We sell outdoor toys and hobby goods under our own brand and have them made under contract. Customers ask for a folding camera quadcopter that lives in a day bag, and we have none in the range.

1. Volume is 60,000 a year. Factory cost is to be at most US$35 with battery, without handset.
2. Packed, it fits our 190 x 150 x 90 mm case with everything attached. It opens by hand, without tools, and stays open in flight.
3. Ready to fly, it weighs under 250 g, so that most owners face the lightest rules.
4. It runs on a 3.7 V pack and draws 36 W on average in lively flying, for 0.13 h a charge.
5. The pack is changed by hand and cannot be connected upside down. It charges from the 5 V, 0.5 A micro-USB lead that we already supply.
6. Full throttle lifts at least 1.7 times its own weight, for gusts.
7. The camera view moves from level to straight down in 2 s or less, on command from our 2.4 GHz handset, with live video to a phone.
8. It survives a hard landing at 1.6 m/s. Take this as 22 N upward on one foot for a moment, or 10 N sideways if it drifts.
9. It takes off from short grass: nothing but the landing gear comes within 20 mm of the ground, whatever the camera does.
10. The pilot can tell its heading at dusk.
11. Our optional obstacle sensor must fit in the back. Its body is 28.4 x 35 mm with 3 mm corners, and its plug has four ways at 1 mm pitch. Without the sensor the place is closed, and the owner can open it without tools.
12. Owners replace a damaged propeller with a small cross-head screwdriver.
13. It is used in dry weather, from 5 to 35 °C.

---

**What the brief fixes**

1. *Energy.* 36 W for 0.13 h is 4.7 Wh, or 1,265 mAh at 3.7 V. Keeping 20% back raises that to 1,581 mAh. A 1,300 mAh pouch, 30 x 56 x 8.5 mm and 25 g, would fly for only 0.107 h, so I chose 1,700 mAh at 30 x 56 x 11 mm and 33 g. Its thickness and mass are scaled from the smaller pouch, and a sample must confirm them.

2. *Weight.* The target mass was 180 g, but adding up the pieces gives an estimate nearer 215 g, so I size the rotors for 215 g, or about 54 g each.

3. *Landing.* The foot is 54.7 mm from the arm's hinge. 22 N upward gives 22 x 54.7 = 1.2 N m of bending at the hinge. 10 N sideways gives 0.55 N m that tries to fold the arm.

**Large propellers in a small case**

4. *Propeller size.* Ideal hover power is inversely proportional to propeller diameter. Rigid propellers side by side in a 150 mm case could be 75 mm across. At 147 mm they need about half that power, so I choose 147 mm.

5. *Folding blades.* With the arms folded, neighbouring motor shafts are 33.7 mm apart, while a rigid blade would reach 73.6 mm. Each blade therefore pivots 5.3 mm from the shaft and lies back along its arm. Spin throws it out again, and it gives way when it hits something.

6. *Folding all arms to the waist.* Front arms above and rear arms below would need two heights and different parts. Instead, all four hinges sit on a rectangle about the centre and fold 130° at one level. The screw lugs on the pods then pass 1.4 mm apart, so the 50.7 mm arm is close to the longest that fits. The folded blade tips end level with the nose.

7. *Few moulds.* Because of that rectangle, the front left arm also serves at the rear right. Two hands of arm and clevis, and one leg, foot, detent and pin, serve all corners. This is the main answer to the cost aim.

**Lift**

8. *Motors.* A 1503 outrunner of 4,200 KV gives 2.27 mN m per ampere. Hover needs an estimated 5.7 mN m at 5,700 rpm, against 6.8 mN m continuous at 3 A. At 8,000 rpm the need is 5.7 x (8,000/5,700)² = 11.2 mN m, against 11.3 mN m at 5 A. Thrust there is about 100 g a rotor. Direct drive needs no gears, and the motor's own two ball bearings carry the rotor.

9. *Blades.* They are glass-filled polypropylene, 1.8 mm thick at the root and 1.0 mm at the tip. A shouldered M2 screw seats on the motor bell and leaves the blade 0.15 mm of end play, so it can be tight while the blade swings. A dry locking patch on its thread holds it, since liquid locker would have to be renewed at each change, and a cross recess lets the owner change it. The two hands of blade look alike, so one pip at the root marks the clockwise hand and two pips mark the other.

**An arm that stays open**

10. *Separate clevises.* A fork moulded into the lower shell would need four slides at 32.5° in the largest tool. Separate ABS clevises keep those slides in small tools. Each is clamped between the shells and has its own screw.

11. *Hinge.* A 2.5 mm steel pin passes through both lugs. A wave washer takes out the rattle: 0.3 mm of squeeze at 40 N/mm gives 12 N.

12. *Detent.* Friction alone would let a drifting landing fold the arm. An acetal finger, preloaded to 8 N, drops behind a 0.6 mm cam with a 73° flank on the arm's root. At a friction of 0.3 it holds an estimated 0.56 N m, against the 0.55 N m needed. At 0.15, the lowest that I expect, it holds only 0.28 N m. The ramp on the other side keeps the opening force to about 4 N at the pod.

13. *Wires.* Three motor wires and three light wires pass under the arm's root in a groove on the side away from the fold. A slack S inside the arm gives the 8 mm that folding takes up. A clip keeps that slack out of the body.

**Body, pack and balance**

14. *Shells.* Upper and lower ABS shells have 1.1 mm walls. Four screws from below run through the clevis floors into posts, and two cross beams tie the posts together. Plastic over the wire antenna leaves the radio clear. Open vents suit dry use.

15. *Pack.* It slides in from the tail under the main board. The cell's centre is 19 mm behind the middle, 33 x 19 = 627 g mm, against roughly 8 x 75 = 600 g mm for the camera. A stiff ABS case protects the pouch. Two 2.5 mm bevels stop it going in upside down, and a thumb latch holds it.

16. *Board.* Silicone grommets isolate the motion sensor from motor vibration. A barometer and a downward camera help it hold its place.

17. *Back.* A snap-in hatch fills the sensor's opening, with the four-way socket below.

**Camera, ground and lights**

18. *Tilt.* A 6 mm gearmotor lies on the tilt axis inside the camera. A pushrod from the belly would need outside linkage. The load is below 8 g x 9.5 mm = 0.75 mN m, against 10 mN m rated. A clutch slips at 20 mN m when the camera meets a stop or a finger. There is no encoder: the travel is timed from the stops.

19. *Legs.* The belly is 35 mm up. The camera's lowest corner swings 13.4 mm below an axis at 36.5 mm, which leaves 23 mm.

20. *Lights.* Two headlights mark the nose, and a ring of six colour LEDs under each motor marks the corners.

**Making**

- ABS, injection moulded: shells, clevises, arms, legs, hatch, button, battery bay, tray, lid, and the camera's housing, bracket, caps and plated bezel. At 60,000 a year the tools pay back. Walls are mostly 1.0 to 1.2 mm, with 0.6 to 1° of draft.
- Clear PC, moulded: headlight lenses, light rings and camera window.
- PP-GF30 blades, acetal detents and TPE feet, moulded.
- Hinge pins and blade screws: cold-headed steel, the screws with a dry locking patch.
- Main, charger and ring boards: FR4. Foam pads: die cut.
- Bought: motors, gearmotor, cell, thermistor, cameras, video module, barometer, headlight LEDs, connectors, switch, washers, grommets with eyelets, and standard screws.

**Assembly and service**

1. Fit ring board, light ring and motor to each arm. The motor screws carry a dry locking patch, because liquid locker cracks ABS. Lay the wires, then fit leg and foot.
2. Press the detent into the clevis, slide in the arm with its washer, and drive the pin.
3. Fit lenses, LEDs, downward camera and video module to the lower shell, then the bracket, camera and caps.
4. Screw in the battery bay, the four limbs and the main board. Solder the motor and battery leads and plug in the rest.
5. Fit button, foam and hatch to the upper shell and close it with four screws.
6. Screw on the blades by hand of rotation.
7. Load the pack, charger board first, and weld on its lid.

The owner can change blades and pack. Four screws open the body for repair. The pack is welded shut and is replaced whole.

**Check against the brief**

1. Cost: not costed. A priced parts list, with tooling and assembly, must show US$35 or less before release. Shared corner parts, direct drive and a tilt without encoder serve it.
2. Packed size: met, about 171 x 135 x 79 mm in a case of 190 x 150 x 90 mm. Staying open: met in flight, where the detent holds at least 0.28 N m against a motor's reaction of 0.011 N m, but missed in a drifting landing, since the detent has only 2% in hand at a friction of 0.3 and holds half of what is needed at 0.15. It needs a spring more than twice as stiff, since doubling leaves the same 2% at 0.15, and acetal under a constant preload creeps. A thicker acetal finger would be strained more by the same bend, so the spring's shape and material have to be worked out together. Opening the arm will then take at least 8 N at the pod. Folding it over the steep flank will take at least an estimated 23 N at a friction of 0.3 and 33 N at 0.35, so both must be tried by hand at the highest friction.
3. Mass: met, at about 215 g against 250 g. Lift allows only 400 / 1.7 = 235 g, so the thicker walls under 8 may add 20 g at most.
4. Flight time: met on the sum, with 20% kept back: 1.7 Ah x 3.7 V x 0.8 / 36 W = 0.140 h. The cell is 8 g heavier than a 1,300 mAh one (25 x 1,700 / 1,300 = 33 g), which takes back part of the gain, so a flight must be timed.
5. Pack change and keying: met, as the bay's filled corners stand about 2 mm in the way of an upturned pack, which has 0.3 mm of play. Charging: met, but 1,700 mAh at 0.5 A takes at least 3.4 h.
6. Lift: 400 / 215 = 1.86 times, against 1.7, on estimated thrust, to be tested. Peaks of 27 A briefly exceed the connector's 25 A rating. That rating is for steady current, and steady full throttle draws 21 A, so the connector stays; its warming is to be measured in the lift test.
7. Tilt: met, 90° at 60°/s takes 1.5 s of the 2 s allowed. The picture is not stabilised. Radio and video: to be tested.
8. Landing: missed on the estimate, and still to be tested. Held as a steady load, 22 N is expected to make the shells yield at the corners of the clevis notches, because of thin walls and large arm openings. Those corners need thicker walls, sized by a stress calculation, at the cost of some mass. The 10 N sideways is missed too, at the detent, which must change as under 2.
9. Ground clearance: met, 23 mm where 20 mm is asked.
10. Heading at dusk: to be tested with pilots.
11. Sensor place: met for outline, with at least 0.14 mm of play all round, and for socket. The brief doesn't give the sensor's depth and mass, so I have to ask the buyer for them. The pull that opens the hatch is to be tested.
12. Propeller change: met with one small screwdriver. Each spare blade is packed with a new screw, whose dry locking patch replaces thread locker, and the owner matches its pips to those of the blade that comes off.
13. Dry use suits the vents, though the pack leaves only 1 mm of air above those under it. Heat at 35 °C and cell output at 5 °C: to be tested.

I have yet to work the changes under 2 and 8 into the model that follows. Both hold up its release.

design.py (build123d, millimetres) builds the pieces and their assembly, and ends with product, the parts list, where each made piece names the folder of its shop programs. Part 1 of 3:

FILE: design.py
"""Folding camera quadcopter: z up, nose toward -y, origin on the floor under the middle of the four rotors."""
import functools
import math

from build123d import *


# ---- mouldings and their screws
WALL, THIN = 1.1, 1.0
DRAFT, FINE_DRAFT = 1.0, 0.6
PLAY = 0.12
BOSS_D, PILOT_D, CLEAR_D, HEAD_ROOM_D = 3.8, 1.3, 1.9, 3.8  # for 1.7 thread-forming screws
SMALL_BOSS_D, SMALL_PILOT_D, SMALL_CLEAR_D, SMALL_HEAD_ROOM_D = 3.2, 1.1, 1.6, 3.0  # for 1.4 thread-forming screws

# ---- skeleton
HINGE_X, HINGE_Y = 53.8, 67.1
ARM_ANGLE, ARM_LENGTH, BLADE_PIVOT = 32.5, 50.7, 5.3
TILT_Y, TILT_Z = -75.0, 36.5
FOLD, BLADE_FOLD, TILT = 130, 90, 90
# side, end, hand (1: A, turns clockwise; -1: B), angle of the blades
CORNERS = {"front left": (1, -1, 1, 52), "rear right": (-1, 1, 1, 52), "front right": (-1, -1, -1, 123), "rear left": (1, 1, -1, 126)}

# ---- body
SEAM_Z, LIP_Z, KNUCKLE_Z, CHIN_Z, BELLY_Z = 61.5, 67.8, 55.5, 50.7, 35.0
NOSE, NOSE_CORNER, SHOULDER, SHOULDER_ROOT = (15.3, -85.6), (30.7, -73.4), (32.6, -20.5), (19.6, -6.5)
WAIST_X, HIP, TAIL_CORNER, TAIL_Y = 29.4, (29.4, 61.3), (20.5, 66.4), 67.6
TAIL_CENTRE, TAIL_R, TAIL_LEAN = 15.0, 55.3, 14
NOSE_LEAN, NOSE_CORNER_LEAN, BELLY_LEAN, WAIST_LEAN = 17, 7, 24, 20
BELLY_CORNER, CHIN_RISE = ((18.5, -62.2), (30.0, -53.0)), (10.0, 5)
CHIN_X, BELLY_FRONT, BELLY_WALL_END, BELLY_EDGE, WAIST_KNUCKLE_Z = 23.0, -62.2, 24.6, 2.2, 53.5
# y, height of the crown, half width of the spine, height of the shoulder's rim
SPINE = [(-90, 72.6, 17.3, 68.4), (-62, 74.7, 18.4, 68.8), (-35, 75.5, 19.0, 68.9), (-8, 76.4, 19.5, 69.0), (19, 76.3, 19.3, 69.0), (46, 74.7, 18.9, 69.0), (73, 71.6, 18.5, 69.0)]
CROWN, SPINE_FACET, SHOULDER_SAG = 1.5, (1.6, 4.4), 0.7
LEDGE = ((21.5, 65.9), (29.4, 62.9))
SCOOP_Y, SCOOP_Z, SCOOP_SLOPE, SCOOP_FLARE, SCOOP = -85.5, 70.3, 6.5, 42, ((15.3, -5.0), (12.9, 14.8))
WING_Z, WING_TIP, WING_REAR, WING_BEVEL = 67.3, 34.8, ((34.3, 58.3), (19.5, 65.8)), 38
NOSE_PANELS, NOSE_PANEL_DEPTH = ([(15.3, 60.3), (14.4, 66.8)], [(22.0, 54.2), (22.0, 57.6), (16.0, 59.6)]), 0.2
HEADLIGHT, LENS_D, LENS_TIP_Y, LENS_DOME = (22.9, 63.0), 6.4, -81.8, 2.4
LENS_SEAT_Y, LED_FLANGE, LED_LEGS = -75.3, (3.8, 1.0), (2.5, 4.0)  # pitch and length of the legs
HATCH_Y, HATCH_W, HATCH_L, HATCH_R, HATCH_SEAT_Z = -21.7, 28.4, 35.0, 3.0, 73.4
HATCH_SLOT = (1.0, 10.0)
HATCH_LEG_W, HATCH_CATCH_Z, HATCH_BARB, HATCH_BARB_BACK = 3.6, 65.0, 0.7, 50  # the barb's back leans so far from the way out
BUTTON_Y, BUTTON_D, BUTTON_TOP, BUTTON_DIMPLE = 8.5, 11.4, 77.5, ((-3.3, -1.8), 1.2)
BUTTON_SEAT_Z, BUTTON_STROKE, BUTTON_STEM_D = 74.2, 0.25, 2.4
BUTTON_EAR_X, BUTTON_EAR_Z = 9.7, 73.35
VENT_PITCH, VENT_W, VENTS = 3.6, 1.8, ((-55, -39, 5), (-12, 13, 7), (17, 42, 7))  # from y, to y, count
BEAM_T, BEAM_Z = 1.25, (66.6, 64.0)  # the cross beams' thickness, and their lower edges in front and behind
TONGUE_T, TONGUES = 1.2, ((WAIST_X - WALL - PLAY, -4, 24), (30.5, -36, -29))  # thickness; outer x, from y, to y
DOUBLER_Y = -48.0  # the front tongue's root runs on to here, round the corner of the clevis's notch
POST_WEB = [(15.0, 75.0), (15.0, 66.8), (22.0, 56.0), (24.6, 56.0), (27.7, 63.5), (27.7, 75.0)]  # braces each screw post to its beam
WING_TIE = (24.3, 3.2, 63.4)  # outer x, width and lower edge of the rib under each wing's front edge

# ---- clevis and hinge; u runs out along the arm, v toward the side that it folds to
CLEVIS_R, CLEVIS_TAPER, CLEVIS_Z, CLEVIS_TOP, CLEVIS_WALL = 9.9, 1.2, 47.6, 65.0, 1.2
CLEVIS_BEVEL, FORK_Z, FORK_LEAD_IN = (1.5, 2.4), (50.7, 60.95), (6.3, 10)
CLEVIS_ROOT_X, CLEVIS_ROOT_LEAN, CLEVIS_TUB_X, CLEVIS_SQUARE_X = 18.9, 25, 28.0, 30.5
SHELL_SCREW, CLEVIS_SCREW, SEAT_RIB = (23.4, 55.0), (23.4, 40.6), 1.5
WIRE_GROOVE, LUG_POCKET, LUG_CORE_ENDS = (-7.9, -2.7), [(-29, -1.0), (-4, -1.0), (-4, 7.8), (-33, 7.8)], (-4.8, -11.5, -26.0)
LUG_NOSE_POCKET = [(-2.6, 4.0), (3.2, 2.6), (3.6, -1.0), (7.2, -1.0), (6.0, 4.4), (2.4, 7.2), (-2.6, 7.6)]
WIRE_CLIP, WIRE_CLIP_SLOT = ((-35.2, -2.7), 4.5, 58.6), (1.7, 54.6)  # place, width and top; the slot's width and foot
PIN_D, PIN_HEAD, PIN_RECESS = 2.5, (4.8, 1.0), (5.8, 62.0)
WASHER, WASHER_SEAT_Z = (12.0, 9.0, 0.5), 60.38
HUB_BORE, HUB_STRAIGHT, HUB_LEAD_IN, HUB_RIB_Z, RIM_FOOT = 2.64, 2.5, 0.4, 55.6, (8.2, 9.2)
# the cam on the arm's root: where its flank and its ramp start, its rise, the flank's angle, the width of its crest
CAM_ANGLE, CAM_RAMP, CAM_RISE, CAM_FLANK, CAM_CREST = 210, 168, 0.6, 73, 3
DETENT_Z, DETENT_H, DETENT_T, DETENT_REACH = 55.8, 7.6, (1.3, 2.4), 11.5  # thickness at the nose and at the root
DETENT_TAIL, DETENT_MOUTH, DETENT_GAP, DETENT_PRELOAD = 7.5, -17.0, (0.9, 0.4), 0.3  # the gaps to the arm at the nose and at the root

# ---- arm, pod and leg
ARM_R, ARM_TAPER, ARM_Z, ARM_TOP, ARM_BEVEL, ARM_BUTT = 9.4, 2.0, 51.0, 60.6, 1.2, 6.2
ARM_WALL, ROOT_WALL, HUB_D, COVER_START, COVER_SCREWS = 1.2, 1.6, 5.0, 10.5, (16.5, 36.2)
SLOT_START, SLOT_PITCH, SLOT_SIZE, SLOT_INSET = 21.0, 6.0, (3.4, 1.0), 3.0
POD_D, POD_TOP, POD_BEVEL = 25.8, 67.3, (1.0, 2.2)
DECK_Z, DECK_T, DECK_HOLE_D, DECK_SLOT = 62.8, 1.2, 3.6, ((-5.3, 1.7), (-7.5, 2.7), (-10.4, 2.7))
POD_RIBS, POD_FLOOR = ((30.0, 44.5), 3.8, 57.6), 1.8  # ends, offset and foot of the ribs; thickness over the leg
LUG_AT, LUG_D, LUG_Z, LUG_POST, LUG_POST_TOP = 13.8, 4.9, (48.6, 52.3), 3.0, 56.5
LEG_TOP, LEG_END, LEG_Z = (44.5, 60.9, 4.8), (50.9, 58.5, 3.4), 3.2  # from u, to u, half width
FOOT, FOOT_NECK_D, FOOT_BARB_D = (6.2, 5.6), 2.8, 3.5  # neck and barb
RING_D, RING_BORE, RING_TOP = 22.2, 19.2, 67.8
RING_BOARD, RING_LED_R, RING_LEDS, RING_PAD_R, RING_PAD_STEP = (22.0, 13.6, 0.8), 8.7, 6, 8.9, 9

# ---- motor: 1503 outrunner, four M2 on a 9 mm circle
BELL_D, BELL_Z, CAP_Z, BELL_TOP, SHAFT_D, SHAFT_TOP = 18.5, 67.3, 72.0, 74.5, 2.0, 78.3
BELL_BAND_Z, BELL_RELIEF = 69.0, (10.0, 0.6)
STATOR_D, STATOR_Z, STATOR_H, SLOTS, MAGNETS = 15.0, 67.7, 3.0, 9, 12
BASE_D, BASE_H, TUBE_D, TUBE_TOP, MOUNT_PCD = 12.8, 3.2, 6.2, 71.5, 9.0
TOOTH_W, COIL = 1.3, (4.3, 6.6, 0.8)  # tooth width; a coil's inner and outer radius and build
MOTOR_BEARING, MOTOR_BEARING_Z = (5.0, 2.3), (64.3, 69.2)

# ---- blade: radius, leading edge (ahead, height), trailing edge (ahead, height), thickness, camber
BLADE = [(6.5, 2.6, 76.0, -2.6, 75.7, 1.8, 0.0), (10.5, 4.3, 76.6, -4.3, 75.5, 1.7, 0.1), (14.5, 5.8, 77.3, -5.9, 74.9, 1.5, 0.3), (19, 6.7, 78.1, -7.3, 73.0, 1.4, 0.5),
         (25, 7.1, 78.6, -8.6, 72.1, 1.3, 0.7), (33, 7.0, 78.3, -9.4, 72.3, 1.2, 0.7), (42, 6.5, 77.6, -9.6, 72.9, 1.1, 0.7), (52, 5.8, 77.1, -9.1, 73.8, 1.05, 0.6),
         (60, 4.8, 76.9, -8.0, 74.7, 1.0, 0.5), (66.5, 3.8, 77.1, -6.4, 75.7, 1.0, 0.3), (71, 3.0, 77.3, -4.8, 76.5, 1.0, 0.2), (73.6, 2.3, 77.4, -2.8, 77.0, 1.0, 0.1)]
# the section, from its round nose: share of the chord, share of the thickness, and the least thickness that the mould fills; the trailing edge keeps a land
FOIL = ((0, 0, 0), (0.01, 0.48, 0), (0.04, 0.8, 0), (0.12, 0.96, 0), (0.3, 1, 0), (0.55, 0.94, 0), (0.75, 0.78, 0.92), (0.87, 0.68, 0.91), (0.94, 0.6, 0.88), (0.975, 0, 0.74), (1, 0, 0.5))
EYE_D, EYE_Z, EYE_SEAT_Z = 7.8, (74.55, 77.7), 76.9
HAND_PIP_D, HAND_PIP_X, HAND_PIP_Z = 1.2, (8.0, 10.4), (76.4, 77.5)  # one pip marks blade A, two mark blade B
CROSS = (3.0, 0.6, 0.9)  # across, arm width and depth of the screw's recess
BLADE_SCREW_HEAD, BLADE_SCREW_SHOULDER, BLADE_SCREW_THREAD, THREAD_RELIEF = (5.6, 1.0), (3.0, 2.5), (2.0, 2.6), 0.5  # all below the head

# ---- camera, about its tilt axis
CAMERA_X, CAMERA_R, CAMERA_FRONT = 13.3, 9.5, -8.6
BEZEL = [(-11.4, -9.2), (5.4, -9.2), (11.4, -3.2), (11.4, 8.0), (-11.4, 8.0)]
BEZEL_T, BEZEL_BAR_Z, BEZEL_FACET = 1.2, 3.5, ((3.0, 7.0), (8.2, -4.7))
LENS_AT = (-5.0, 0.0)
CAMERA_MODULE, CAMERA_BARREL = (8.0, 1.6), (6.2, 2.6)
CAMERA_WALL, CAMERA_SCREWS, MOTOR_RIBS = 1.1, ((6.4, 6.0), (6.4, -6.0), (-7.8, -6.0)), ((0.9, 2.1), (10.7, 12.8))
TRUNNION_D, TRUNNION_BORE, TRUNNION_END = 6.6, 4.2, 15.0
GEARMOTOR_D, GEARMOTOR_X, OUTPUT_D, OUTPUT_FLAT, OUTPUT_END = 6.0, (-8.0, 12.0), 3.0, 1.0, 19.6  # the output has two flats
CHEEK_X, CHEEK_STEPS = 13.6, ((9.0, 18.7), (7.0, 20.0), (5.3, 21.2))  # radius, outer face
CHEEK_SCREW, CAP_SEAT = (16.15, 5.0), 2.0
TILT_STOP, STOP_RIB_Z, STOP_RIB_Y = (4.0, 10.5, 1.6), (3.6, 5.2), 9.3  # width, reach and thickness of the camera's lugs
CHEEK_DOWEL = (16.15, -5.6, 1.6)
STRUT = [(0.0, 9.0), (4.5, 10.0), (6.0, 14.0), (14.0, 13.85), (14.0, -1.2), (0.0, -6.0)]
STRUT_X, STRUT_POCKET, BRACKET_T, BRACKET_SCREW = 17.7, (7.4, 4.2, 12.4), 1.2, (8.0, 46.5)  # the pocket's floor, foot and top
LEAD_HOLE, LEAD_CHANNEL = (-13.3, 40.5, 6.0, 7.6), (-0.3, 2.8)  # the hole passes the tilt plug and the ribbon's end; the channel's floor and roof

# ---- inside
PACK_X, PACK_Y, PACK_Z, PACK_PLAY = 17.0, (-19.5, 71.0), (37.1, 53.0), 0.3
PACK_KEY, PACK_LEAD_IN, PACK_LIP = 2.5, (1.0, 0.6), (22.0, 1.2, 2.8)  # bevel of the two lower edges; chamfers of the nose and of the mouth; the finger lip
CELL, CELL_Y, CHARGER_VENTS = (30.0, 56.0, 11.0), 19.0, ((3.6, 5.8, 11.0), 66.0, (1.0, 4.6))  # the vents' x, y and size
LATCH_W, LATCH_T, LATCH_ROOT, LATCH_BARB, LATCH_TAB, LATCH_SWING = 14.0, 1.9, 52.5, (62.4, 65.0, 1.4), 77.5, 6.5
LATCH_BEAM, LATCH_RELIEF = 7.0, (16.0, 4.0)  # width of the beam across the lid that the tongue springs from; the notch in it that the leads dive through
CHARGER, CHARGER_Y, CHARGER_Z, USB = (26.0, 17.0, 0.8), 61.2, 42.0, (7.8, 2.9)  # micro-USB B socket
CHARGER_STOP_X, CHARGER_STOP, CHARGER_LEDGE, CHARGER_LEAD_IN = 11.4, 4.0, 1.0, 0.6  # the steps at the board's front edge: place, length ahead of it and under it, chamfer
CHARGER_POST = ((1.2, 2.0), (12.6, 54.4))  # size and place of the posts over its front corners
CELL_PADS, PACK_PADS, CHARGER_PAD_Y = (10.5, -10.5), (6.3, 2.1), -5.5  # plus and minus
THERMISTOR, THERMISTOR_AT, THERMISTOR_PADS, CHARGE_LAMP = (3.0, 6.0, 0.5), (10.4, 32.0), ((9.6, -1.7), (11.3, -1.7)), (-6.4, 6.6, 1.4)  # the lamp's place and its peephole
CONNECTOR, CONNECTOR_Z, BLADE_PITCH, CONTACT = (10.0, 6.0, 6.0), 46.0, 4.2, (0.6, 3.0, 4.5)
KEYWAY = (2.9, 1.4, 0.8)  # in both flanks of plug and socket: from the mating face, width, depth
BOARD_REST, BAY_RELIEFS = (1.5, 7.5, 0.4), ((-9.5, 19.5), (28.5, 58.0))  # x, y and gap of the post under the switch; from y, to y
BAY_FOOT_Z, BAY_FRONT, BAY_SCREWS, RAIL_X = 47.0, -28.0, ((21.2, -14.0), (21.2, 24.0)), 13.0
BOARD, BOARD_Z, BOARD_HOLES, GROMMET = (37.0, 56.0, 1.0), 59.0, (15.0, 24.5), (5.0, 3.4, 1.0)
EYELET = (2.4, 1.8, 4.6, 0.3)  # tube, bore, flange and its thickness
MOTOR_PADS, MOTOR_PAD_Y, BATTERY_PAD_Y, BOARD_TONGUE = (10.7, 8.2, 5.7), 25.8, -31.5, (16.0, 7.0)  # the tongue carries the battery pads
BAROMETER, BAROMETER_SIZE, SWITCH = (-6.5, 0.0), (2.5, 2.0, 0.95), (4.2, 3.2, 1.9, 2.5)
# JST SH sockets, 1 mm pitch: x, y, turn, ways
SOCKETS = {"headlights": (0.0, 18.6, 180, 2), "tilt": (0.0, 24.3, 180, 2), **{c: (sx * 15.3, sy * 5.0, -90 * sx, 3) for c, (sx, sy, _, _) in CORNERS.items()},
           "video": (0.0, -18.8, 0, 4), "sensor": (0.0, -13.5, 0, 4)}
WAYS = {2: "Two-way", 3: "Three-way", 4: "Four-way"}
SOCKET, PLUG_TOP = (0.45, 2.9, 4.25), 6.3  # JST SH: offset of the body, depth and height; mated height
POWER_WIRE, PHASE_WIRE, SIGNAL_WIRE = 2.3, 1.0, 0.6
ANTENNA_PAD, FOAM, FOAM_SQUEEZE = (11.2, -3.2), (4.0, 4.0, 2.0), 0.6
VIDEO, VIDEO_Y, VIDEO_Z, VIDEO_SCREW_X, DOWN_CAMERA_Y = (27.0, 20.0, 0.8), -45.0, 40.5, 11.0, -29.0

SIDES = (1, -1)
FRONT = Plane.XZ  # sketch in x and z; its heights run toward -y
FLANK = Plane.YZ  # sketch in y and z; its heights run toward +x
sin, cos, tan = (lambda a, f=f: f(math.radians(a)) for f in (math.sin, math.cos, math.tan))


# ---------------------------------------------------------------- features
def poly(points, r=0):
    """A flat outline, with its corners rounded to r."""
    face = Face(Wire.make_polygon([(*p, 0) for p in points]))
    return face.fillet_2d(r, face.vertices()) if r else face


def rect(x0, x1, y0, y1, r=0):
    return poly([(x0, y0), (x1, y0), (x1, y1), (x0, y1)], r)


def plate(w, l, at=(0, 0), r=0):
    return rect(at[0] - w / 2, at[0] + w / 2, at[1] - l / 2, at[1] + l / 2, r)


def mirrored(points):
    """A closed outline from its half on the +x side."""
    return [*points, *((-x, y) for x, y in reversed(points))]


def pad(face, start, end, draft=0, on=Plane.XY):
    """The outline extruded from one height to another, narrowing by its draft."""
    solid = Solid.extrude(Pos(0, 0, start) * face, (0, 0, end - start))
    if draft:
        sides = [f for f in solid.faces() if abs(f.normal_at().Z) < 0.5]
        solid = solid.draft(sides, Plane((0, 0, start), z_dir=(0, 0, end - start)), draft)
    return on * solid


def post(at, d, start, end, draft=0, on=Plane.XY):
    """A round boss or hole of diameter d at its start, narrowing by its draft."""
    base, h = Plane((*at, start), z_dir=(0, 0, end - start)), abs(end - start)
    return on * (Solid.make_cone(d / 2, d / 2 - h * tan(draft), h, base) if draft else Solid.make_cylinder(d / 2, h, base))


def turned(profile):
    """A profile of (radius, height) revolved about z."""
    return Solid.revolve(Face(Wire.make_polygon([(r, 0, z) for r, z in profile])), 360, Axis.Z)


def facet(a, b, z, lean):
    """The side through a and b at height z, which leans in as it rises."""
    return Plane((*a, z), z_dir=Vector(b[1] - a[1], a[0] - b[0]).normalized() + Vector(0, 0, tan(lean)))


def limit(axis, at, way):
    return Plane(axis.direction * at, z_dir=axis.direction * way)


def faceted(planes, wall=0.0, both_sides=True):
    """The solid behind all these faces; with a wall, the room inside it."""
    flip = lambda v: (-v.X, v.Y, v.Z)
    twins = [Plane(flip(p.origin), z_dir=flip(p.z_dir)) for p in planes if both_sides and abs(p.z_dir.X) > 1e-6]
    solid = Solid.make_box(300, 300, 300, Plane((-150, -150, -150)))
    for plane in [*planes, *twins]:
        solid = solid.split(plane.offset(-wall), Keep.BOTTOM)
    return solid


def cut(*tools):
    add(list(tools), mode=Mode.SUBTRACT)


def keep(tool):
    add(tool, mode=Mode.INTERSECT)


def common(a, b):
    return Compound(a.intersect(b).solids())


def four(point):
    return [(sx * point[0], sy * point[1]) for sx, sy, _, _ in CORNERS.values()]


def on_arm(corner, u, v, z=0.0):
    """A point of the open arm in the product's frame."""
    sx, sy = CORNERS[corner][:2]
    return (sx * (HINGE_X + u * cos(ARM_ANGLE) + v * sin(ARM_ANGLE)), sy * (HINGE_Y + u * sin(ARM_ANGLE) - v * cos(ARM_ANGLE)), z)


def to_arm(x, y):
    """A point of the rear left quarter of the body as (u, v)."""
    x, y = x - HINGE_X, y - HINGE_Y
    return (x * cos(ARM_ANGLE) + y * sin(ARM_ANGLE), x * sin(ARM_ANGLE) - y * cos(ARM_ANGLE))


def hinge_place(corner):
    sx, sy = CORNERS[corner][:2]
    return Location(on_arm(corner, 0, 0), (0, 0, math.degrees(math.atan2(sy * sin(ARM_ANGLE), sx * cos(ARM_ANGLE)))))


def flank(r, taper, u):
    """Half width at u of a link that tapers outward from its round end."""
    return r / cos(taper) - u * tan(taper)


def clevis_edge(x, side, more=0.0):
    """Where one flank of the clevis crosses the plane at x, as (u, v)."""
    width = flank(CLEVIS_R + more, CLEVIS_TAPER, 0)
    u = (x - HINGE_X - side * width * sin(ARM_ANGLE)) / (cos(ARM_ANGLE) - side * tan(CLEVIS_TAPER) * sin(ARM_ANGLE))
    return (u, side * flank(CLEVIS_R + more, CLEVIS_TAPER, u))


def tongue(r, taper, way, ends):
    """An outline with a round end about the hinge axis (toward +u if way is 1), closed through the points ends."""
    touch = [(r * sin(taper), side * r * cos(taper), 0) for side in SIDES]
    corners = [touch[1], *((*p, 0) for p in ends), touch[0]]
    return Face(Wire([Edge.make_three_point_arc(touch[0], (way * r, 0, 0), touch[1]), *(Edge.make_line(a, b) for a, b in zip(corners, corners[1:]))]))


def clevis_notches(more, start, end):
    """The gaps in the shells' walls that the four clevises pass through."""
    ends = [clevis_edge(x, side, more) for x, side in ((CLEVIS_ROOT_X - PLAY, -1), (45, -1), (45, 1), (CLEVIS_ROOT_X - PLAY, 1))]
    return [pad(poly([on_arm(c, *p)[:2] for p in ends]), start, end, FINE_DRAFT) for c in CORNERS]


# ---------------------------------------------------------------- skin
@functools.cache
def spine(wall=0.0):
    """The crowned back, from nose to tail."""
    sections = []
    for y, top, x, _ in SPINE:
        edge, knee = (x - 0.7 * wall, top - CROWN - 0.9 * wall), (x + SPINE_FACET[0] - wall, top - CROWN - SPINE_FACET[1])
        side = [Vector(a, y, z) for a, z in mirrored([edge, knee, (knee[0] + 1.3, SEAM_Z - 6)])]
        sections.append(Wire([Edge.make_three_point_arc(side[-1], (0, y, top - wall), side[0]), *(Edge.make_line(a, b) for a, b in zip(side, side[1:]))]))
    return Solid.make_loft(sections)


@functools.cache
def shoulders(wall=0.0):
    """The hollow-ground slopes on both sides of the spine's front half."""
    sections = []
    for y, top, x, rim in SPINE[:5]:
        drop, reach = 1.08 * wall, SHOULDER[0] + 2
        a, b = (x - 0.3 - 0.9 * wall, top - CROWN - 0.3 - 0.65 * wall), (reach, rim - 0.4 - drop)
        mid = ((a[0] + b[0]) / 2, (a[1] + b[1]) / 2 - SHOULDER_SAG - 0.15 * wall)
        p = [Vector(s, y, z) for s, z in mirrored([a, mid, b, (reach, SEAM_Z - 5)])]
        arcs = [Edge.make_three_point_arc(*p[:3]), Edge.make_three_point_arc(*p[5:])]
        sections.append(Wire([arcs[0], *(Edge.make_line(p[k], p[k + 1]) for k in (2, 3, 4)), arcs[1], Edge.make_line(p[7], p[0])]))
    return Solid.make_loft(sections)


def scoop(wall=0.0):
    """The hollow in the top of the nose."""
    floor, rise = Plane((0, SCOOP_Y, SCOOP_Z - wall), x_dir=(1, 0, 0), z_dir=(0, -sin(SCOOP_SLOPE), cos(SCOOP_SLOPE))), 5
    grow = rise * tan(SCOOP_FLARE) + 0.4 * wall
    (x0, y0), (x1, y1) = SCOOP
    return pad(poly(mirrored([(x0 + grow + 1.1, y0 - 2 * grow), (x1 + grow - 0.5, y1 + grow)]), grow + 1), rise, 0, SCOOP_FLARE, floor)


def ledge_face():
    (x0, z0), (x1, z1) = LEDGE
    return Plane((x0, 0, z0), z_dir=(z0 - z1, 0, x1 - x0))


@functools.cache
def upper_skin(wall=0.0):
    """The outside of the upper shell; with a wall, the room inside it."""
    front = [facet((0, NOSE[1]), NOSE, LIP_Z, DRAFT), facet(NOSE, NOSE_CORNER, LIP_Z, DRAFT), facet(NOSE_CORNER, SHOULDER, SEAM_Z, DRAFT)]
    waist = [facet((WAIST_X, 0), HIP, SEAM_Z, DRAFT), facet(HIP, TAIL_CORNER, SEAM_Z, DRAFT)]
    ledge = [ledge_face(), limit(Axis.Z, LEDGE[0][1] + 1, 1), limit(Axis.Y, SHOULDER[1] - 8, -1)]
    tail = post((0, TAIL_CENTRE), 2 * (TAIL_R - wall / cos(TAIL_LEAN) + 4 * tan(TAIL_LEAN)), SEAM_Z - 4, SEAM_Z + 20, TAIL_LEAN)
    behind_tail = pad(rect(-40, 40, 50, 90), SEAM_Z - 3, SEAM_Z + 19).cut(tail)
    with BuildPart() as skin:
        add(common(spine(wall), faceted(front[:2], wall)))
        add(common(shoulders(wall), faceted([*front, facet(SHOULDER, SHOULDER_ROOT, SEAM_Z, DRAFT)], wall)))
        add(faceted([*waist, *ledge], wall))
        split(bisect_by=Plane.XY.offset(SEAM_Z - 2 * bool(wall)))
        cut(behind_tail, scoop(wall))
    return skin.part


def wings():
    """The two raised roofs over the roots of the rear clevises."""
    inner, outer = (on_arm("rear left", *clevis_edge(x, 1, -0.2))[:2] for x in (WING_REAR[1][0], WING_TIP))
    rim = [inner, outer, *WING_REAR]
    sides = [facet(a, b, CLEVIS_TOP + 0.95, lean) for a, b in zip(rim, rim[1:]) for lean in (DRAFT, WING_BEVEL)]
    wing = faceted([*sides, limit(Axis.X, inner[0], -1), limit(Axis.Z, WING_Z, 1), limit(Axis.Z, SEAM_Z + 1, -1)], both_sides=False)
    return [wing, wing.mirror(Plane.YZ)]


def nose_faces(sunk=False):
    return [face.offset(-NOSE_PANEL_DEPTH * sunk) for face in (facet((0, NOSE[1]), NOSE, LIP_Z, -NOSE_LEAN), facet(NOSE, NOSE_CORNER, LIP_Z, -NOSE_CORNER_LEAN))]


def belly_front():
    return facet((0, BELLY_FRONT), (1, BELLY_FRONT), CHIN_Z, -DRAFT)


@functools.cache
def lower_skin(wall=0.0):
    """The outside of the lower shell, carried up to the lip; with a wall, the room inside it."""
    top, floor = limit(Axis.Z, LIP_Z + 5 * bool(wall), 1), limit(Axis.Z, BELLY_Z, -1)
    side, nose_end = facet(NOSE_CORNER, SHOULDER, SEAM_Z, -DRAFT), limit(Axis.Y, BELLY_FRONT + 8, 1)
    inward = lambda points, by: [(x - by, y) for x, y in points]

    def underside(line, knuckle, lean):
        reach = (knuckle - BELLY_Z - BELLY_EDGE) * tan(lean)
        return [facet(*inward(line, 0.1), knuckle, -lean), facet(*inward(line, reach + 0.1), BELLY_Z + BELLY_EDGE, -55)]

    waist = [(WAIST_X, 0), HIP]
    with BuildPart() as skin:
        add(faceted([top, floor, side, belly_front(), facet(*BELLY_CORNER, BELLY_Z, -28), facet(SHOULDER, SHOULDER_ROOT, SEAM_Z, -DRAFT), *underside([NOSE_CORNER, SHOULDER], KNUCKLE_Z, BELLY_LEAN)], wall))
        add(faceted([top, limit(Axis.Z, KNUCKLE_Z, -1), side, nose_end, *nose_faces(wall > 0)], wall))
        add(faceted([top, limit(Axis.Z, CHIN_Z, -1), nose_end, *nose_faces(wall > 0), facet((CHIN_X, 0), (CHIN_X, 1), KNUCKLE_Z, -10),
                     facet((CHIN_RISE[0], 0), (CHIN_RISE[0], 1), CHIN_Z, CHIN_RISE[1] - 90)], wall))
        add(faceted([top, floor, limit(Axis.Y, SHOULDER[1] - 8, -1), facet(*waist, SEAM_Z, -DRAFT), *underside(waist, WAIST_KNUCKLE_Z, WAIST_LEAN),
                     facet(HIP, TAIL_CORNER, SEAM_Z, -DRAFT), facet((1, TAIL_Y), (0, TAIL_Y), SEAM_Z, -DRAFT)], wall))
    return skin.part


def nose_gap(more=0.0):
    """Where the lower shell's nose rises above the seam, into the upper shell."""
    return pad(rect(-NOSE_CORNER[0] + 1.5 - more, NOSE_CORNER[0] - 1.5 + more, NOSE[1] - 20, NOSE_CORNER[1] + 1.2), SEAM_Z - 3, LIP_Z - 0.02 + more / 4, DRAFT)


def pack_bevels(more=0.0):
    """All that lies above the two bevels which key the pack."""
    return faceted([Plane((PACK_X - PACK_KEY, 0, PACK_Z[0]), z_dir=(1, 0, -1))], -more)


def pack_gap():
    """The mouth of the battery bay in the tail. Its sill is level with the rails and chamfered; its two filled corners stop a pack that comes upside down."""
    sill, chamfer_y = PACK_Z[0] - 0.1, TAIL_Y - (SEAM_Z - PACK_Z[0]) * tan(DRAFT) - PACK_LEAD_IN[1]
    mouth = pad(plate(2 * (PACK_X + PACK_PLAY + 0.45), 30, (0, TAIL_Y + 10)), LIP_Z + 1, sill - 1, FINE_DRAFT)
    over_sill = pad(poly([(40, sill), (chamfer_y, sill), (chamfer_y + 0.9, sill - 0.9), (120, sill - 0.9), (120, 90), (40, 90)]), -30, 30, on=FLANK)
    return common(common(mouth, pack_bevels(PACK_PLAY)), over_sill)


# ---------------------------------------------------------------- body pieces
def hatch_outline(more=0.0):
    return plate(HATCH_W + 2 * more, HATCH_L + 2 * more, (0, HATCH_Y), HATCH_R + more)


HATCH_LEG_Y = HATCH_Y + (HATCH_SLOT[1] - HATCH_LEG_W) / 2 - 0.3


def nail_gaps(x0, x1, start, end):
    """Under each slot, ahead of the hatch's leg: a nail gets under the skin here."""
    return [pad(rect(side * x0, side * x1, HATCH_Y - HATCH_SLOT[1] / 2 + 0.1, HATCH_LEG_Y - HATCH_LEG_W / 2 - 0.2), start, end) for side in SIDES]


def make_upper_shell():
    inside, high, ledge = upper_skin(WALL / 2), BUTTON_TOP + 2, HATCH_W / 2 - HATCH_SLOT[0] + 0.2
    with BuildPart() as fittings:
        add(pad(hatch_outline(1.55), high, HATCH_SEAT_Z - WALL, DRAFT))
        add(post((0, BUTTON_Y), BUTTON_D + 3.6, high, BUTTON_SEAT_Z, DRAFT))
        for side in SIDES:
            add(pad(plate(1.5, HATCH_LEG_W + 0.3, (side * (ledge + 0.65), HATCH_LEG_Y)), HATCH_SEAT_Z - 0.5, HATCH_CATCH_Z + 0.05, FINE_DRAFT))
        # a cross-shaped post holds dry foam on the barometer
        add([pad(plate(*size, BAROMETER), high, BOARD_Z + BOARD[2] + BAROMETER_SIZE[2] + FOAM[2] - FOAM_SQUEEZE, FINE_DRAFT) for size in ((FOAM[0] + 0.2, 1.55), (1.55, FOAM[1] + 0.2))])
        # two beams tie the screw posts together across the back; the front one also bears on the clevises
        x, y = SHELL_SCREW
        add(pad(plate(2 * x, BEAM_T, (0, -y)), high - 5, BEAM_Z[0], FINE_DRAFT))
        for side in SIDES:
            add(pad(rect(side * (x - 1), side * SHOULDER[0], -y - BEAM_T / 2 - 0.1, -y + BEAM_T / 2 + 0.1), high - 7, CLEVIS_TOP + 0.06, FINE_DRAFT))
        add(pad(plate(2 * x, BEAM_T + 0.1, (0, y)), high - 5, BEAM_Z[1], FINE_DRAFT).cut(pad(poly(mirrored([(x - 5, BEAM_Z[1] - 0.1), (x - 13, BEAM_Z[1] + 5.5)])), -y - 2, -y + 2, on=FRONT)))
        keep(inside)
    with BuildPart() as shell:
        add(upper_skin())
        add(wings())
        cut(upper_skin(WALL))
        add(fittings.part)
        # tongues that locate it in the lower shell
        for side in SIDES:
            for x, y0, y1 in TONGUES:
                add(pad(rect(side * (x - TONGUE_T), side * x, y0, y1), SEAM_Z + 1.3, SEAM_Z - 1.6))
            x, _, y1 = TONGUES[1]
            add(common(pad(rect(side * (x - TONGUE_T - 0.1), side * SHOULDER[0], DOUBLER_Y, y1 + 0.1), LIP_Z + 3, SEAM_Z + 0.2, FINE_DRAFT), inside))
        cut(nose_gap(PLAY), *clevis_notches(PLAY, SEAM_Z - 3, CLEVIS_TOP + 0.05))
        # a rib ties the front edge of each wing to the ledge
        x, width, lower = WING_TIE
        edge = [on_arm("rear left", *clevis_edge(at, 1))[:2] for at in (LEDGE[0][0] - 1, x)]
        tie = pad(poly([(a, b + way * width / 2) for way in (-1, 1) for a, b in edge[::-way]]), CLEVIS_TOP + 0.1, lower, FINE_DRAFT).cut(pad(plate(100, 200), LIP_Z, CLEVIS_TOP - 0.5).cut(*wings(), faceted([ledge_face()], 0.1)))
        add([tie, tie.mirror(Plane.YZ)])
        # screw posts that stand on the floors of the clevises
        foot = CLEVIS_Z + CLEVIS_WALL
        for at in four(SHELL_SCREW):
            stem = post(at, BOSS_D + 0.2, WING_Z - 1 if at[1] > 0 else LIP_Z + 5, foot, FINE_DRAFT)
            web = common(pad(poly([(math.copysign(x, at[0]), z) for x, z in POST_WEB]), -at[1] - 2, -at[1] + 2, on=FRONT), pad(plate(100, BEAM_T + 0.35, (0, at[1])), high - 3, foot, FINE_DRAFT))
            outside = pad(plate(20, 10, at), WING_Z - WALL / 2, high).cut(inside)
            add([stem.cut(outside), web.cut(outside)])
            cut(post(at, PILOT_D, foot, foot + 7))
        cut(pad(hatch_outline(0.25), high, HATCH_SEAT_Z, DRAFT), pad(hatch_outline(ledge - HATCH_W / 2), HATCH_SEAT_Z + 1, HATCH_SEAT_Z - WALL - 0.5))
        cut(*nail_gaps(ledge - 0.5, HATCH_W / 2 + 0.1, HATCH_SEAT_Z + 0.5, HATCH_SEAT_Z - WALL - 0.5))
        cut(post((0, BUTTON_Y), BUTTON_D + 0.3, high, BUTTON_SEAT_Z - 1))
    return shell.part


def shell_screw_wells(wall=0.0):
    """The recesses in the belly for the four shell screws, open to the side; with a wall, their bosses."""
    w = HEAD_ROOM_D + 0.3 + 2 * wall
    return [pad(plate(3 * w, w, (x + math.copysign(w, x), y), w / 2 - 0.3), BELLY_Z - 1, CLEVIS_Z - CLEVIS_WALL * (1 - wall / WALL), FINE_DRAFT) for x, y in four(SHELL_SCREW)]


def nose_holes():
    """What the front slide forms: the two sunk panels, the headlights' seats, the pilots for the camera bracket and the window for its leads."""
    panels = [pad(poly(mirrored(half), 1.0), -NOSE[1] + 30, 74, on=FRONT).cut(faceted(nose_faces(True))) for half in NOSE_PANELS]
    pilots = [post((side * BRACKET_SCREW[0], BRACKET_SCREW[1]), PILOT_D, -NOSE[1] + 30, -BELLY_FRONT - 4.8, on=FRONT) for side in SIDES]
    lamps = [(side * HEADLIGHT[0], HEADLIGHT[1]) for side in SIDES]
    seats = [post(at, LENS_D + 0.15, -LENS_SEAT_Y, -NOSE[1] + 30, -FINE_DRAFT, FRONT) for at in lamps]
    eyes = [post(at, LED_FLANGE[0] + 0.2, -LENS_SEAT_Y + 1, -LENS_SEAT_Y - WALL - 0.3, on=FRONT) for at in lamps]
    return [*panels, *seats, *eyes, *pilots, pad(plate(*LEAD_HOLE[2:], LEAD_HOLE[:2], 0.6), -NOSE[1] + 30, -BELLY_FRONT - 2, on=FRONT)]


def clevis_seats():
    """The notches in the lower shell; the belly's front wall ends bluntly beside them."""
    x, y = BELLY_WALL_END, BELLY_FRONT
    return [*clevis_notches(PLAY + 0.25, LIP_Z, CLEVIS_Z), *(pad(rect(side * x, side * (x + 3), y - 0.5, y + 2), LIP_Z, CLEVIS_Z, FINE_DRAFT) for side in SIDES)]


def headlight_block(side):
    """Round on top, and carried down to the chin so that the core can leave it."""
    (x, z), r = HEADLIGHT, LENS_D / 2 + 1.15
    with BuildPart() as block:
        add(post((side * x, z), 2 * r, -NOSE[1] + 2, -LENS_SEAT_Y - 3, on=FRONT))
        add(pad(rect(side * x - r, side * x + r, NOSE[1] - 2, LENS_SEAT_Y + 3), z, CHIN_Z - 1, -FINE_DRAFT))
        split(bisect_by=facet((0, LENS_SEAT_Y + WALL), (1, LENS_SEAT_Y + WALL), z, -FINE_DRAFT))
    return block.part


def make_lower_shell():
    low, floor = BELLY_Z - 1, BELLY_Z + WALL
    with BuildPart() as fittings:
        add(shell_screw_wells(WALL))
        # the clevises' seats: a boss with one rib to the wall and one to the screw well
        for (x, y), (_, well_y) in zip(four(CLEVIS_SCREW), four(SHELL_SCREW)):
            add(post((x, y), BOSS_D + 0.3, low, CLEVIS_Z, FINE_DRAFT))
            add([pad(rib, low, CLEVIS_Z, FINE_DRAFT) for rib in (plate(12, SEAT_RIB, (x + math.copysign(6, x), y)), plate(SEAT_RIB, abs(well_y - y), (x, (y + well_y) / 2)))])
        for side in SIDES:
            for x, y in BAY_SCREWS:
                add(post((side * x, y), BOSS_D + 0.3, low, BAY_FOOT_Z, FINE_DRAFT))
            add(post((side * VIDEO_SCREW_X, VIDEO_Y), SMALL_BOSS_D + 0.2, low, VIDEO_Z, FINE_DRAFT))
            add(pad(plate(BOSS_D + 0.2, 8, (side * BRACKET_SCREW[0], BELLY_FRONT + 2.3)), low, BRACKET_SCREW[1] + BOSS_D / 2, FINE_DRAFT))
            add(headlight_block(side))
            add(pad(rect(side * RAIL_X - 0.6, side * RAIL_X + 0.6, PACK_Y[0], TAIL_Y), low, PACK_Z[0] - 0.1, FINE_DRAFT))
        add(pad(plate(*[CAMERA_MODULE[0] + 0.45 + 2 * WALL] * 2, (0, DOWN_CAMERA_Y)), low, floor + 4.0, FINE_DRAFT))
        keep(lower_skin(WALL / 2))
    with BuildPart() as shell:
        add(lower_skin())
        cut(lower_skin(WALL), pad(plate(100, 200), SEAM_Z, LIP_Z + 5).cut(nose_gap()))
        add(fittings.part)
        cut(pack_gap(), *clevis_seats(), *shell_screw_wells(), *nose_holes())
        cut(*(post(at, CLEAR_D, low, CLEVIS_Z + 1) for at in four(SHELL_SCREW)), *(post(at, PILOT_D, CLEVIS_Z, CLEVIS_Z - 4.4) for at in four(CLEVIS_SCREW)))
        for side in SIDES:
            cut(*(post((side * x, y), PILOT_D, BAY_FOOT_Z, BAY_FOOT_Z - 4.8) for x, y in BAY_SCREWS), post((side * VIDEO_SCREW_X, VIDEO_Y), SMALL_PILOT_D, VIDEO_Z, floor + 0.3))
        # pocket and eye of the downward camera, and the vents
        cut(pad(plate(*[CAMERA_MODULE[0] + 0.25] * 2, (0, DOWN_CAMERA_Y)), floor + 4.5, floor, FINE_DRAFT), post((0, DOWN_CAMERA_Y), CAMERA_BARREL[0] - 1.6, low, floor + 1))
        for y0, y1, count in VENTS:
            with BuildSketch(Plane.XY.offset(low)):
                with Locations((0, (y0 + y1) / 2)), GridLocations(VENT_PITCH, 0, count, 1):
                    SlotOverall(y1 - y0, VENT_W, rotation=90)
            extrude(amount=WALL + 1.5, mode=Mode.SUBTRACT)
    return shell.part


def hatch_slots():
    """The two slots; each ends on the sloping back of a barb."""
    x = HATCH_W / 2 - HATCH_SLOT[0] + 0.15
    slot = pad(plate(2 * HATCH_SLOT[0], HATCH_SLOT[1], (HATCH_W / 2, HATCH_Y)), BUTTON_TOP + 2, HATCH_CATCH_Z - HATCH_BARB / tan(HATCH_BARB_BACK), FINE_DRAFT)
    slot = slot.split(Plane((x, 0, HATCH_CATCH_Z + 0.1), z_dir=(cos(HATCH_BARB_BACK), 0, sin(HATCH_BARB_BACK))), Keep.TOP)
    return [slot, slot.mirror(Plane.YZ)]


def hatch_hollow():
    room = pad(hatch_outline(-1.3), HATCH_SEAT_Z - 1, BUTTON_TOP + 2, DRAFT)
    return common(spine(WALL), room.fuse(*nail_gaps(HATCH_W / 2 - 3, HATCH_W / 2 - 0.5, HATCH_SEAT_Z - 1, BUTTON_TOP + 2)))


def make_hatch():
    """It clips in, and a nail in either slot lifts it out with 3 to 4 N."""
    x, tip = HATCH_W / 2 - HATCH_SLOT[0] + 0.1, HATCH_CATCH_Z - HATCH_BARB / tan(HATCH_BARB_BACK) - 0.2
    foot, root = tip - 1.6, HATCH_SEAT_Z + 1.3
    with BuildPart() as hatch:
        add(common(spine(), pad(hatch_outline(), HATCH_SEAT_Z, BUTTON_TOP + 2, DRAFT)))
        cut(hatch_hollow())
        # two snap legs, each with its barb under the rear end of a slot
        leg = [(x - THIN - 0.2, root), (x - THIN + 0.05, foot), (x - 0.2, foot), (x + HATCH_BARB, tip), (x + HATCH_BARB, root)]
        for side in SIDES:
            ends = faceted([facet((s, HATCH_LEG_Y + s * HATCH_LEG_W / 2), (0, HATCH_LEG_Y + s * HATCH_LEG_W / 2), root, -DRAFT) for s in SIDES])
            add(common(pad(poly([(side * a, z) for a, z in leg]), -HATCH_LEG_Y - 5, -HATCH_LEG_Y + 5, on=FRONT), ends))
        cut(*hatch_slots())
    return hatch.part


def make_power_button():
    """It stands on the 4 N switch. A pad of soft foam (4 kPa at 30%) on each ear is squeezed 30%, holds it there with 0.13 N and takes up 0.3 mm of scatter in height."""
    r, foot, roof, rim = BUTTON_D / 2, BOARD_Z + BOARD[2] + SWITCH[3], BUTTON_TOP - 1.4, BUTTON_EAR_Z - THIN
    with BuildPart() as button:
        add(turned([(0, foot), (BUTTON_STEM_D / 2 - 0.2, foot), (BUTTON_STEM_D / 2, roof), (r - 1.15, roof), (r - THIN, rim), (r, rim),
                    (r - 0.06, BUTTON_TOP - 0.4), (r - 0.5, BUTTON_TOP), (r - 1.2, BUTTON_TOP), (r - 1.7, BUTTON_TOP - 0.4), (0, BUTTON_TOP - 0.4)]))
        add([pad(rect(side * (r - 0.9), side * (BUTTON_EAR_X + FOAM[0] / 2), -FOAM[1] / 2, FOAM[1] / 2, 0.3), rim, BUTTON_EAR_Z) for side in SIDES])
        # a raised ring and bar that the fingertip finds
        with BuildSketch(Plane.XY.offset(BUTTON_TOP - 0.4)):
            Circle(2.9)
            Circle(2.0, mode=Mode.SUBTRACT)
            with Locations((0, -2.2)):
                Rectangle(3.0, 2.6, mode=Mode.SUBTRACT)
            with Locations((0, -1.3)):
                SlotOverall(3.4, 0.9, rotation=90)
        extrude(amount=0.35)
        cut(post(*BUTTON_DIMPLE, BUTTON_TOP, BUTTON_TOP - 0.65))
    return button.part


def make_headlight_lens():
    """A dome over a pocket for a 3 mm LED."""
    r, length, flat = LENS_D / 2, LENS_SEAT_Y - LENS_TIP_Y, 0.3
    with BuildPart() as lens:
        with BuildSketch(Plane.XZ):
            with BuildLine():
                Polyline((flat, length), (0, length), (0, 4.3), (0.8, 4.3), (1.53, 3.4), (1.57, 0), (r, 0), (r - 0.05, length - LENS_DOME))
                RadiusArc((flat, length), (r - 0.05, length - LENS_DOME), r)
            make_face()
        revolve(axis=Axis.Z)
    return lens.part


# ---------------------------------------------------------------- battery
BAY_X, BAY_ROOF, BAY_WALL_Y = PACK_X + PACK_PLAY, PACK_Z[1] + PACK_PLAY, PACK_Y[0] - 0.05
LID_Z = PACK_Z[1] - THIN


def pack_outline(more=0.0):
    return rect(-PACK_X - more, PACK_X + more, PACK_Y[0] - more, PACK_Y[1] + more, 2.0 + more)


def pack_body(wall=0.0):
    """The tray, with its keying bevels and the chamfer under its nose; with a wall, the room inside it."""
    body = pad(pack_outline(-wall), LID_Z + bool(wall), PACK_Z[0] + wall, FINE_DRAFT)
    return common(body, pack_bevels(-wall)).split(Plane((0, PACK_Y[0] + PACK_LEAD_IN[0], PACK_Z[0]), z_dir=(0, -1, -1)).offset(-wall), Keep.BOTTOM)


def bay_room(more=0.0):
    return pad(rect(-BAY_X - 0.1 - more, BAY_X + 0.1 + more, BAY_FRONT - 20, TAIL_Y + 20), CONNECTOR_Z - 5, BAY_ROOF + more, FINE_DRAFT)


def bay_reliefs():
    """The side walls are cut back between the feet."""
    return [pad(rect(-BAY_X - 2, BAY_X + 2, y0, y1), BAY_FOOT_Z - 1, BAY_FOOT_Z + 4.8, FINE_DRAFT) for y0, y1 in BAY_RELIEFS]


def connector_keys(face_y, way, start, end):
    """The two ribs that stand in a connector's keyways and take the pull of the contacts."""
    x, (at, width, depth) = CONNECTOR[0] / 2, KEYWAY
    return [pad(plate(2 * depth, width - 0.2, (side * (x + 0.1), face_y + way * at)), start, end, FINE_DRAFT) for side in SIDES]

def make_battery_bay():
    top, end, seat = BAY_ROOF + THIN, TAIL_Y - 0.2, BOARD_Z - GROMMET[2]
    plug = CONNECTOR[0] / 2 + 0.1
    with BuildPart() as bay:
        add(pad(rect(-BAY_X - THIN - 0.08, BAY_X + THIN + 0.08, BAY_FRONT, end - 2.4), BAY_FOOT_Z, top, FINE_DRAFT))
        cut(bay_room())
        # the tail wall above the pack
        add(pad(rect(-BAY_X, BAY_X, end - 3, end), BAY_ROOF, top))
        add(pad(rect(-BAY_X, BAY_X, end - THIN - 0.1, end), top, SEAM_Z - 0.1, FINE_DRAFT))
        cut(pad(poly([(end - PACK_LEAD_IN[1] - 1, BAY_ROOF - 1), (end + 1, BAY_ROOF - 1), (end + 1, BAY_ROOF + PACK_LEAD_IN[1] + 1)]), -BAY_X - 1, BAY_X + 1, on=FLANK))
        # the cradle of the plug, boxed in between two bulkheads; the rear one stops the pack in a crash
        back, front = BAY_WALL_Y - CONNECTOR[1] - 1.3, BAY_WALL_Y - 0.1
        add(pad(rect(-plug - THIN - 0.1, plug + THIN + 0.1, back, front), BAY_ROOF, CONNECTOR_Z - 2, FINE_DRAFT))
        add([pad(rect(-BAY_X - 0.6, BAY_X + 0.6, y, y + THIN + 0.1), BAY_ROOF, BAY_FOOT_Z, FINE_DRAFT) for y in (back, front - THIN - 0.1)])
        cut(pad(plate(BLADE_PITCH + POWER_WIRE + 0.4, 3, (0, back)), CONNECTOR_Z - 3, CONNECTOR_Z + POWER_WIRE / 2 + 0.3, FINE_DRAFT))
        cut(pad(rect(-plug, plug, BAY_WALL_Y - CONNECTOR[1] - 0.15, BAY_WALL_Y + 1), CONNECTOR_Z - 3, CONNECTOR_Z + CONNECTOR[2] / 2, FINE_DRAFT))
        add(connector_keys(BAY_WALL_Y, -1, CONNECTOR_Z + CONNECTOR[2] / 2 + 0.3, CONNECTOR_Z - 2))
        cut(pad(rect(-plug + 1.1, plug - 1.1, BAY_WALL_Y - CONNECTOR[1] + 0.1, BAY_WALL_Y - 1.4), CONNECTOR_Z + 2, top + 1, FINE_DRAFT))
        for side in SIDES:
            for x, y in BAY_SCREWS:
                add(pad(rect(side * (BAY_X + 0.5), side * (x + 2.4), y - 2.4, y + 2.4, 0.4), BAY_FOOT_Z, BAY_FOOT_Z + 1.2))
                cut(post((side * x, y), CLEAR_D, BAY_FOOT_Z - 1, BAY_FOOT_Z + 2))
        for at in four(BOARD_HOLES):
            add(post(at, BOSS_D + 0.6, top - 0.5, seat, FINE_DRAFT))
            cut(post(at, PILOT_D, seat, BAY_ROOF - 0.5))
        # the window that the latch catches in, and three that let the pack's heat out
        cut(pad(rect(-LATCH_W / 2 - 0.3, LATCH_W / 2 + 0.3, LATCH_BARB[0] - 0.5, LATCH_BARB[1] + 0.5), BAY_ROOF - 1, top + 1))
        x, y, gap = BOARD_REST
        cut(*(pad(rect(-14, 14, y0, y1, 3), BAY_ROOF - 1, top + 1) for y0, y1 in ((-18, y - 2), (y + 2, 20), (29, 57))))
        # the board comes down on this post when the button is pressed hard
        add(post((x, y), 2.8, top - 0.5, BOARD_Z - gap, FINE_DRAFT))
        cut(*bay_reliefs())
    return bay.part


def end_holes():
    """In the pack's rear wall: for the charging socket and the lamp."""
    top, (x, _, d), inner = CHARGER_Z + CHARGER[2], CHARGE_LAMP, -PACK_Y[1] + THIN + 0.6
    return [pad(plate(USB[0] + 0.3, USB[1] + 0.3, (0, top + USB[1] / 2), 0.6), inner, -PACK_Y[1] - 40, on=FRONT), post((x, top + d / 2), d, inner, -PACK_Y[1] - 40, on=FRONT)]


def tray_notches():
    """In the front wall for the socket, in the rear wall for the latch."""
    return [pad(plate(CONNECTOR[0] + 0.3, 4, (0, PACK_Y[0])), LID_Z + 1, CONNECTOR_Z - CONNECTOR[2] / 2, FINE_DRAFT), pad(plate(LATCH_W + 1, 4, (0, PACK_Y[1])), LID_Z + 1, LID_Z - 3.6, FINE_DRAFT)]


def make_battery_tray():
    """Closed all round the pouch."""
    floor, edge, top = PACK_Z[0] + THIN, CHARGER_Y - CHARGER[1] / 2, CHARGER_Z + CHARGER[2]
    stop = [(edge - CHARGER_STOP, floor), (edge + CHARGER_LEDGE, floor), (edge + CHARGER_LEDGE, CHARGER_Z), (edge - PLAY, CHARGER_Z), (edge - PLAY, top),
            (edge - PLAY - CHARGER_LEAD_IN, top + CHARGER_LEAD_IN), (edge - CHARGER_STOP, top + CHARGER_LEAD_IN)]
    with BuildPart() as tray:
        add(pack_body())
        cut(pack_body(THIN))
        # the lip that a finger pulls it out by
        width, t, depth = PACK_LIP
        add(pad(plate(width, t, (0, PACK_Y[1] - 0.2 - t / 2), 0.3), PACK_Z[0] + 0.3, PACK_Z[0] - depth, FINE_DRAFT))
        for y in (PACK_Y[0] + 2.2, PACK_Y[0] + 5):
            add(pad(plate(CONNECTOR[0], THIN, (0, y)), floor, CONNECTOR_Z - CONNECTOR[2] / 2))
        add(connector_keys(PACK_Y[0], 1, floor, CONNECTOR_Z + 2))
        for side in SIDES:
            add(pad(rect(side * (CONNECTOR[0] / 2 + 0.15), side * (CONNECTOR[0] / 2 + 1.35), PACK_Y[0] + 0.7, PACK_Y[0] + KEYWAY[0] + 1), floor, CONNECTOR_Z + 2.5, FINE_DRAFT))
            add(pad(plate(THIN, CHARGER[1] / 2 - 1.5, (side * (CHARGER[0] / 2 - 4.6), CHARGER_Y + CHARGER[1] / 4 + 0.25)), floor, CHARGER_Z))
            # the board's front edge drops behind a step, which takes the push of the charging plug
            add(pad(poly(stop), side * CHARGER_STOP_X - THIN / 2, side * CHARGER_STOP_X + THIN / 2, on=FLANK))
            # finger grips on the end that stands out
            add([pad(plate(THIN + 0.25, 1.4, (side * x, PACK_Y[1] + 0.1)), LID_Z, PACK_Z[0], FINE_DRAFT) for x in (9, 11.4, 13.8)])
        cut(*end_holes(), *tray_notches())
        # air for the charger, under its ground copper and well behind the cell
        xs, y, size = CHARGER_VENTS
        cut(*(pad(plate(*size, (x, y), 0.4), PACK_Z[0] - 1, floor + 0.5) for x in xs))
    return tray.part


def make_battery_lid():
    top, (y0, y1, barb) = PACK_Z[1], LATCH_BARB
    with BuildPart() as lid:
        add(pad(pack_outline(), LID_Z, top))
        # the tabs that locate it in the tray; the ultrasonic weld's energy director is left off
        for side in SIDES:
            add([pad(plate(WALL, 12, (side * (PACK_X - THIN - WALL / 2 - 0.08), y)), LID_Z, LID_Z - 1.4) for y in (PACK_Y[0] + 9, CELL_Y, LATCH_ROOT - LATCH_BEAM / 2, PACK_Y[1] - 9)])
            cut(pad(rect(side * LATCH_W / 2, side * (LATCH_W / 2 + THIN), LATCH_ROOT, PACK_Y[1] + 1), LID_Z - 1, top + 1))
        add(pad(plate(CONNECTOR[0] - 0.2, THIN, (0, PACK_Y[0] + THIN / 2)), LID_Z, CONNECTOR_Z + CONNECTOR[2] / 2))
        split(bisect_by=Plane((0, PACK_Y[0] + PACK_LEAD_IN[1], top), z_dir=(0, -1, 1)), keep=Keep.BOTTOM)
        # the latch: a tongue on a cross beam, with a barb that catches 1.1 deep and a thumb pad; 4 N free it
        add(pad(rect(-PACK_X + THIN + 0.5, PACK_X - THIN - 0.5, LATCH_ROOT - LATCH_BEAM, LATCH_ROOT), top - LATCH_T, top))
        cut(pad(plate(LATCH_RELIEF[0], 2 * LATCH_RELIEF[1], (0, LATCH_ROOT - LATCH_BEAM), 1.0), top - LATCH_T, LID_Z))
        add(pad(rect(-LATCH_W / 2, LATCH_W / 2, LATCH_ROOT, LATCH_TAB), top - LATCH_T, top))
        add(pad(poly([(y0, top), (y1, top), (y1, top + barb), (y1 - 0.7, top + barb)]), -LATCH_W / 2 + 0.5, LATCH_W / 2 - 0.5, on=FLANK))
        add([pad(plate(LATCH_W - 1, THIN, (0, LATCH_TAB - y)), top, top + 0.7) for y in (0.8, 2.8, 4.8)])
        # two posts keep the charger board down behind its steps
        size, (x, y) = CHARGER_POST
        add([pad(plate(*size, (side * x, y)), LID_Z, CHARGER_Z + CHARGER[2] + PLAY, FINE_DRAFT) for side in SIDES])
    return lid.part


# ---------------------------------------------------------------- hinge
def fold_line():
    """The folded arm's flank: its normal and its direction, seen from the clevis."""
    a = FOLD + 90 - ARM_TAPER
    return Vector(cos(a), sin(a)), Vector(sin(a), -cos(a))


def detent_point(out, along):
    n, t = fold_line()
    return tuple(n * (ARM_R + out) + t * along)[:2]


def detent_v():
    """The middle of the detent's tail."""
    return detent_point(DETENT_GAP[1], DETENT_REACH)[1] + 0.6 - DETENT_T[1] / 2


def clevis_stretch(x0, x1, more):
    return poly([clevis_edge(x, side, more) for x, side in ((x0, -1), (x1, -1), (x1, 1), (x0, 1))])


def clevis_tub():
    """The open root, inside the body."""
    return pad(clevis_stretch(CLEVIS_ROOT_X - 3, CLEVIS_TUB_X, -CLEVIS_WALL), CLEVIS_TOP + 1, CLEVIS_Z + CLEVIS_WALL, FINE_DRAFT)


def groove_floor(u):
    return CLEVIS_Z + THIN + (CLEVIS_R - u) * tan(FINE_DRAFT)
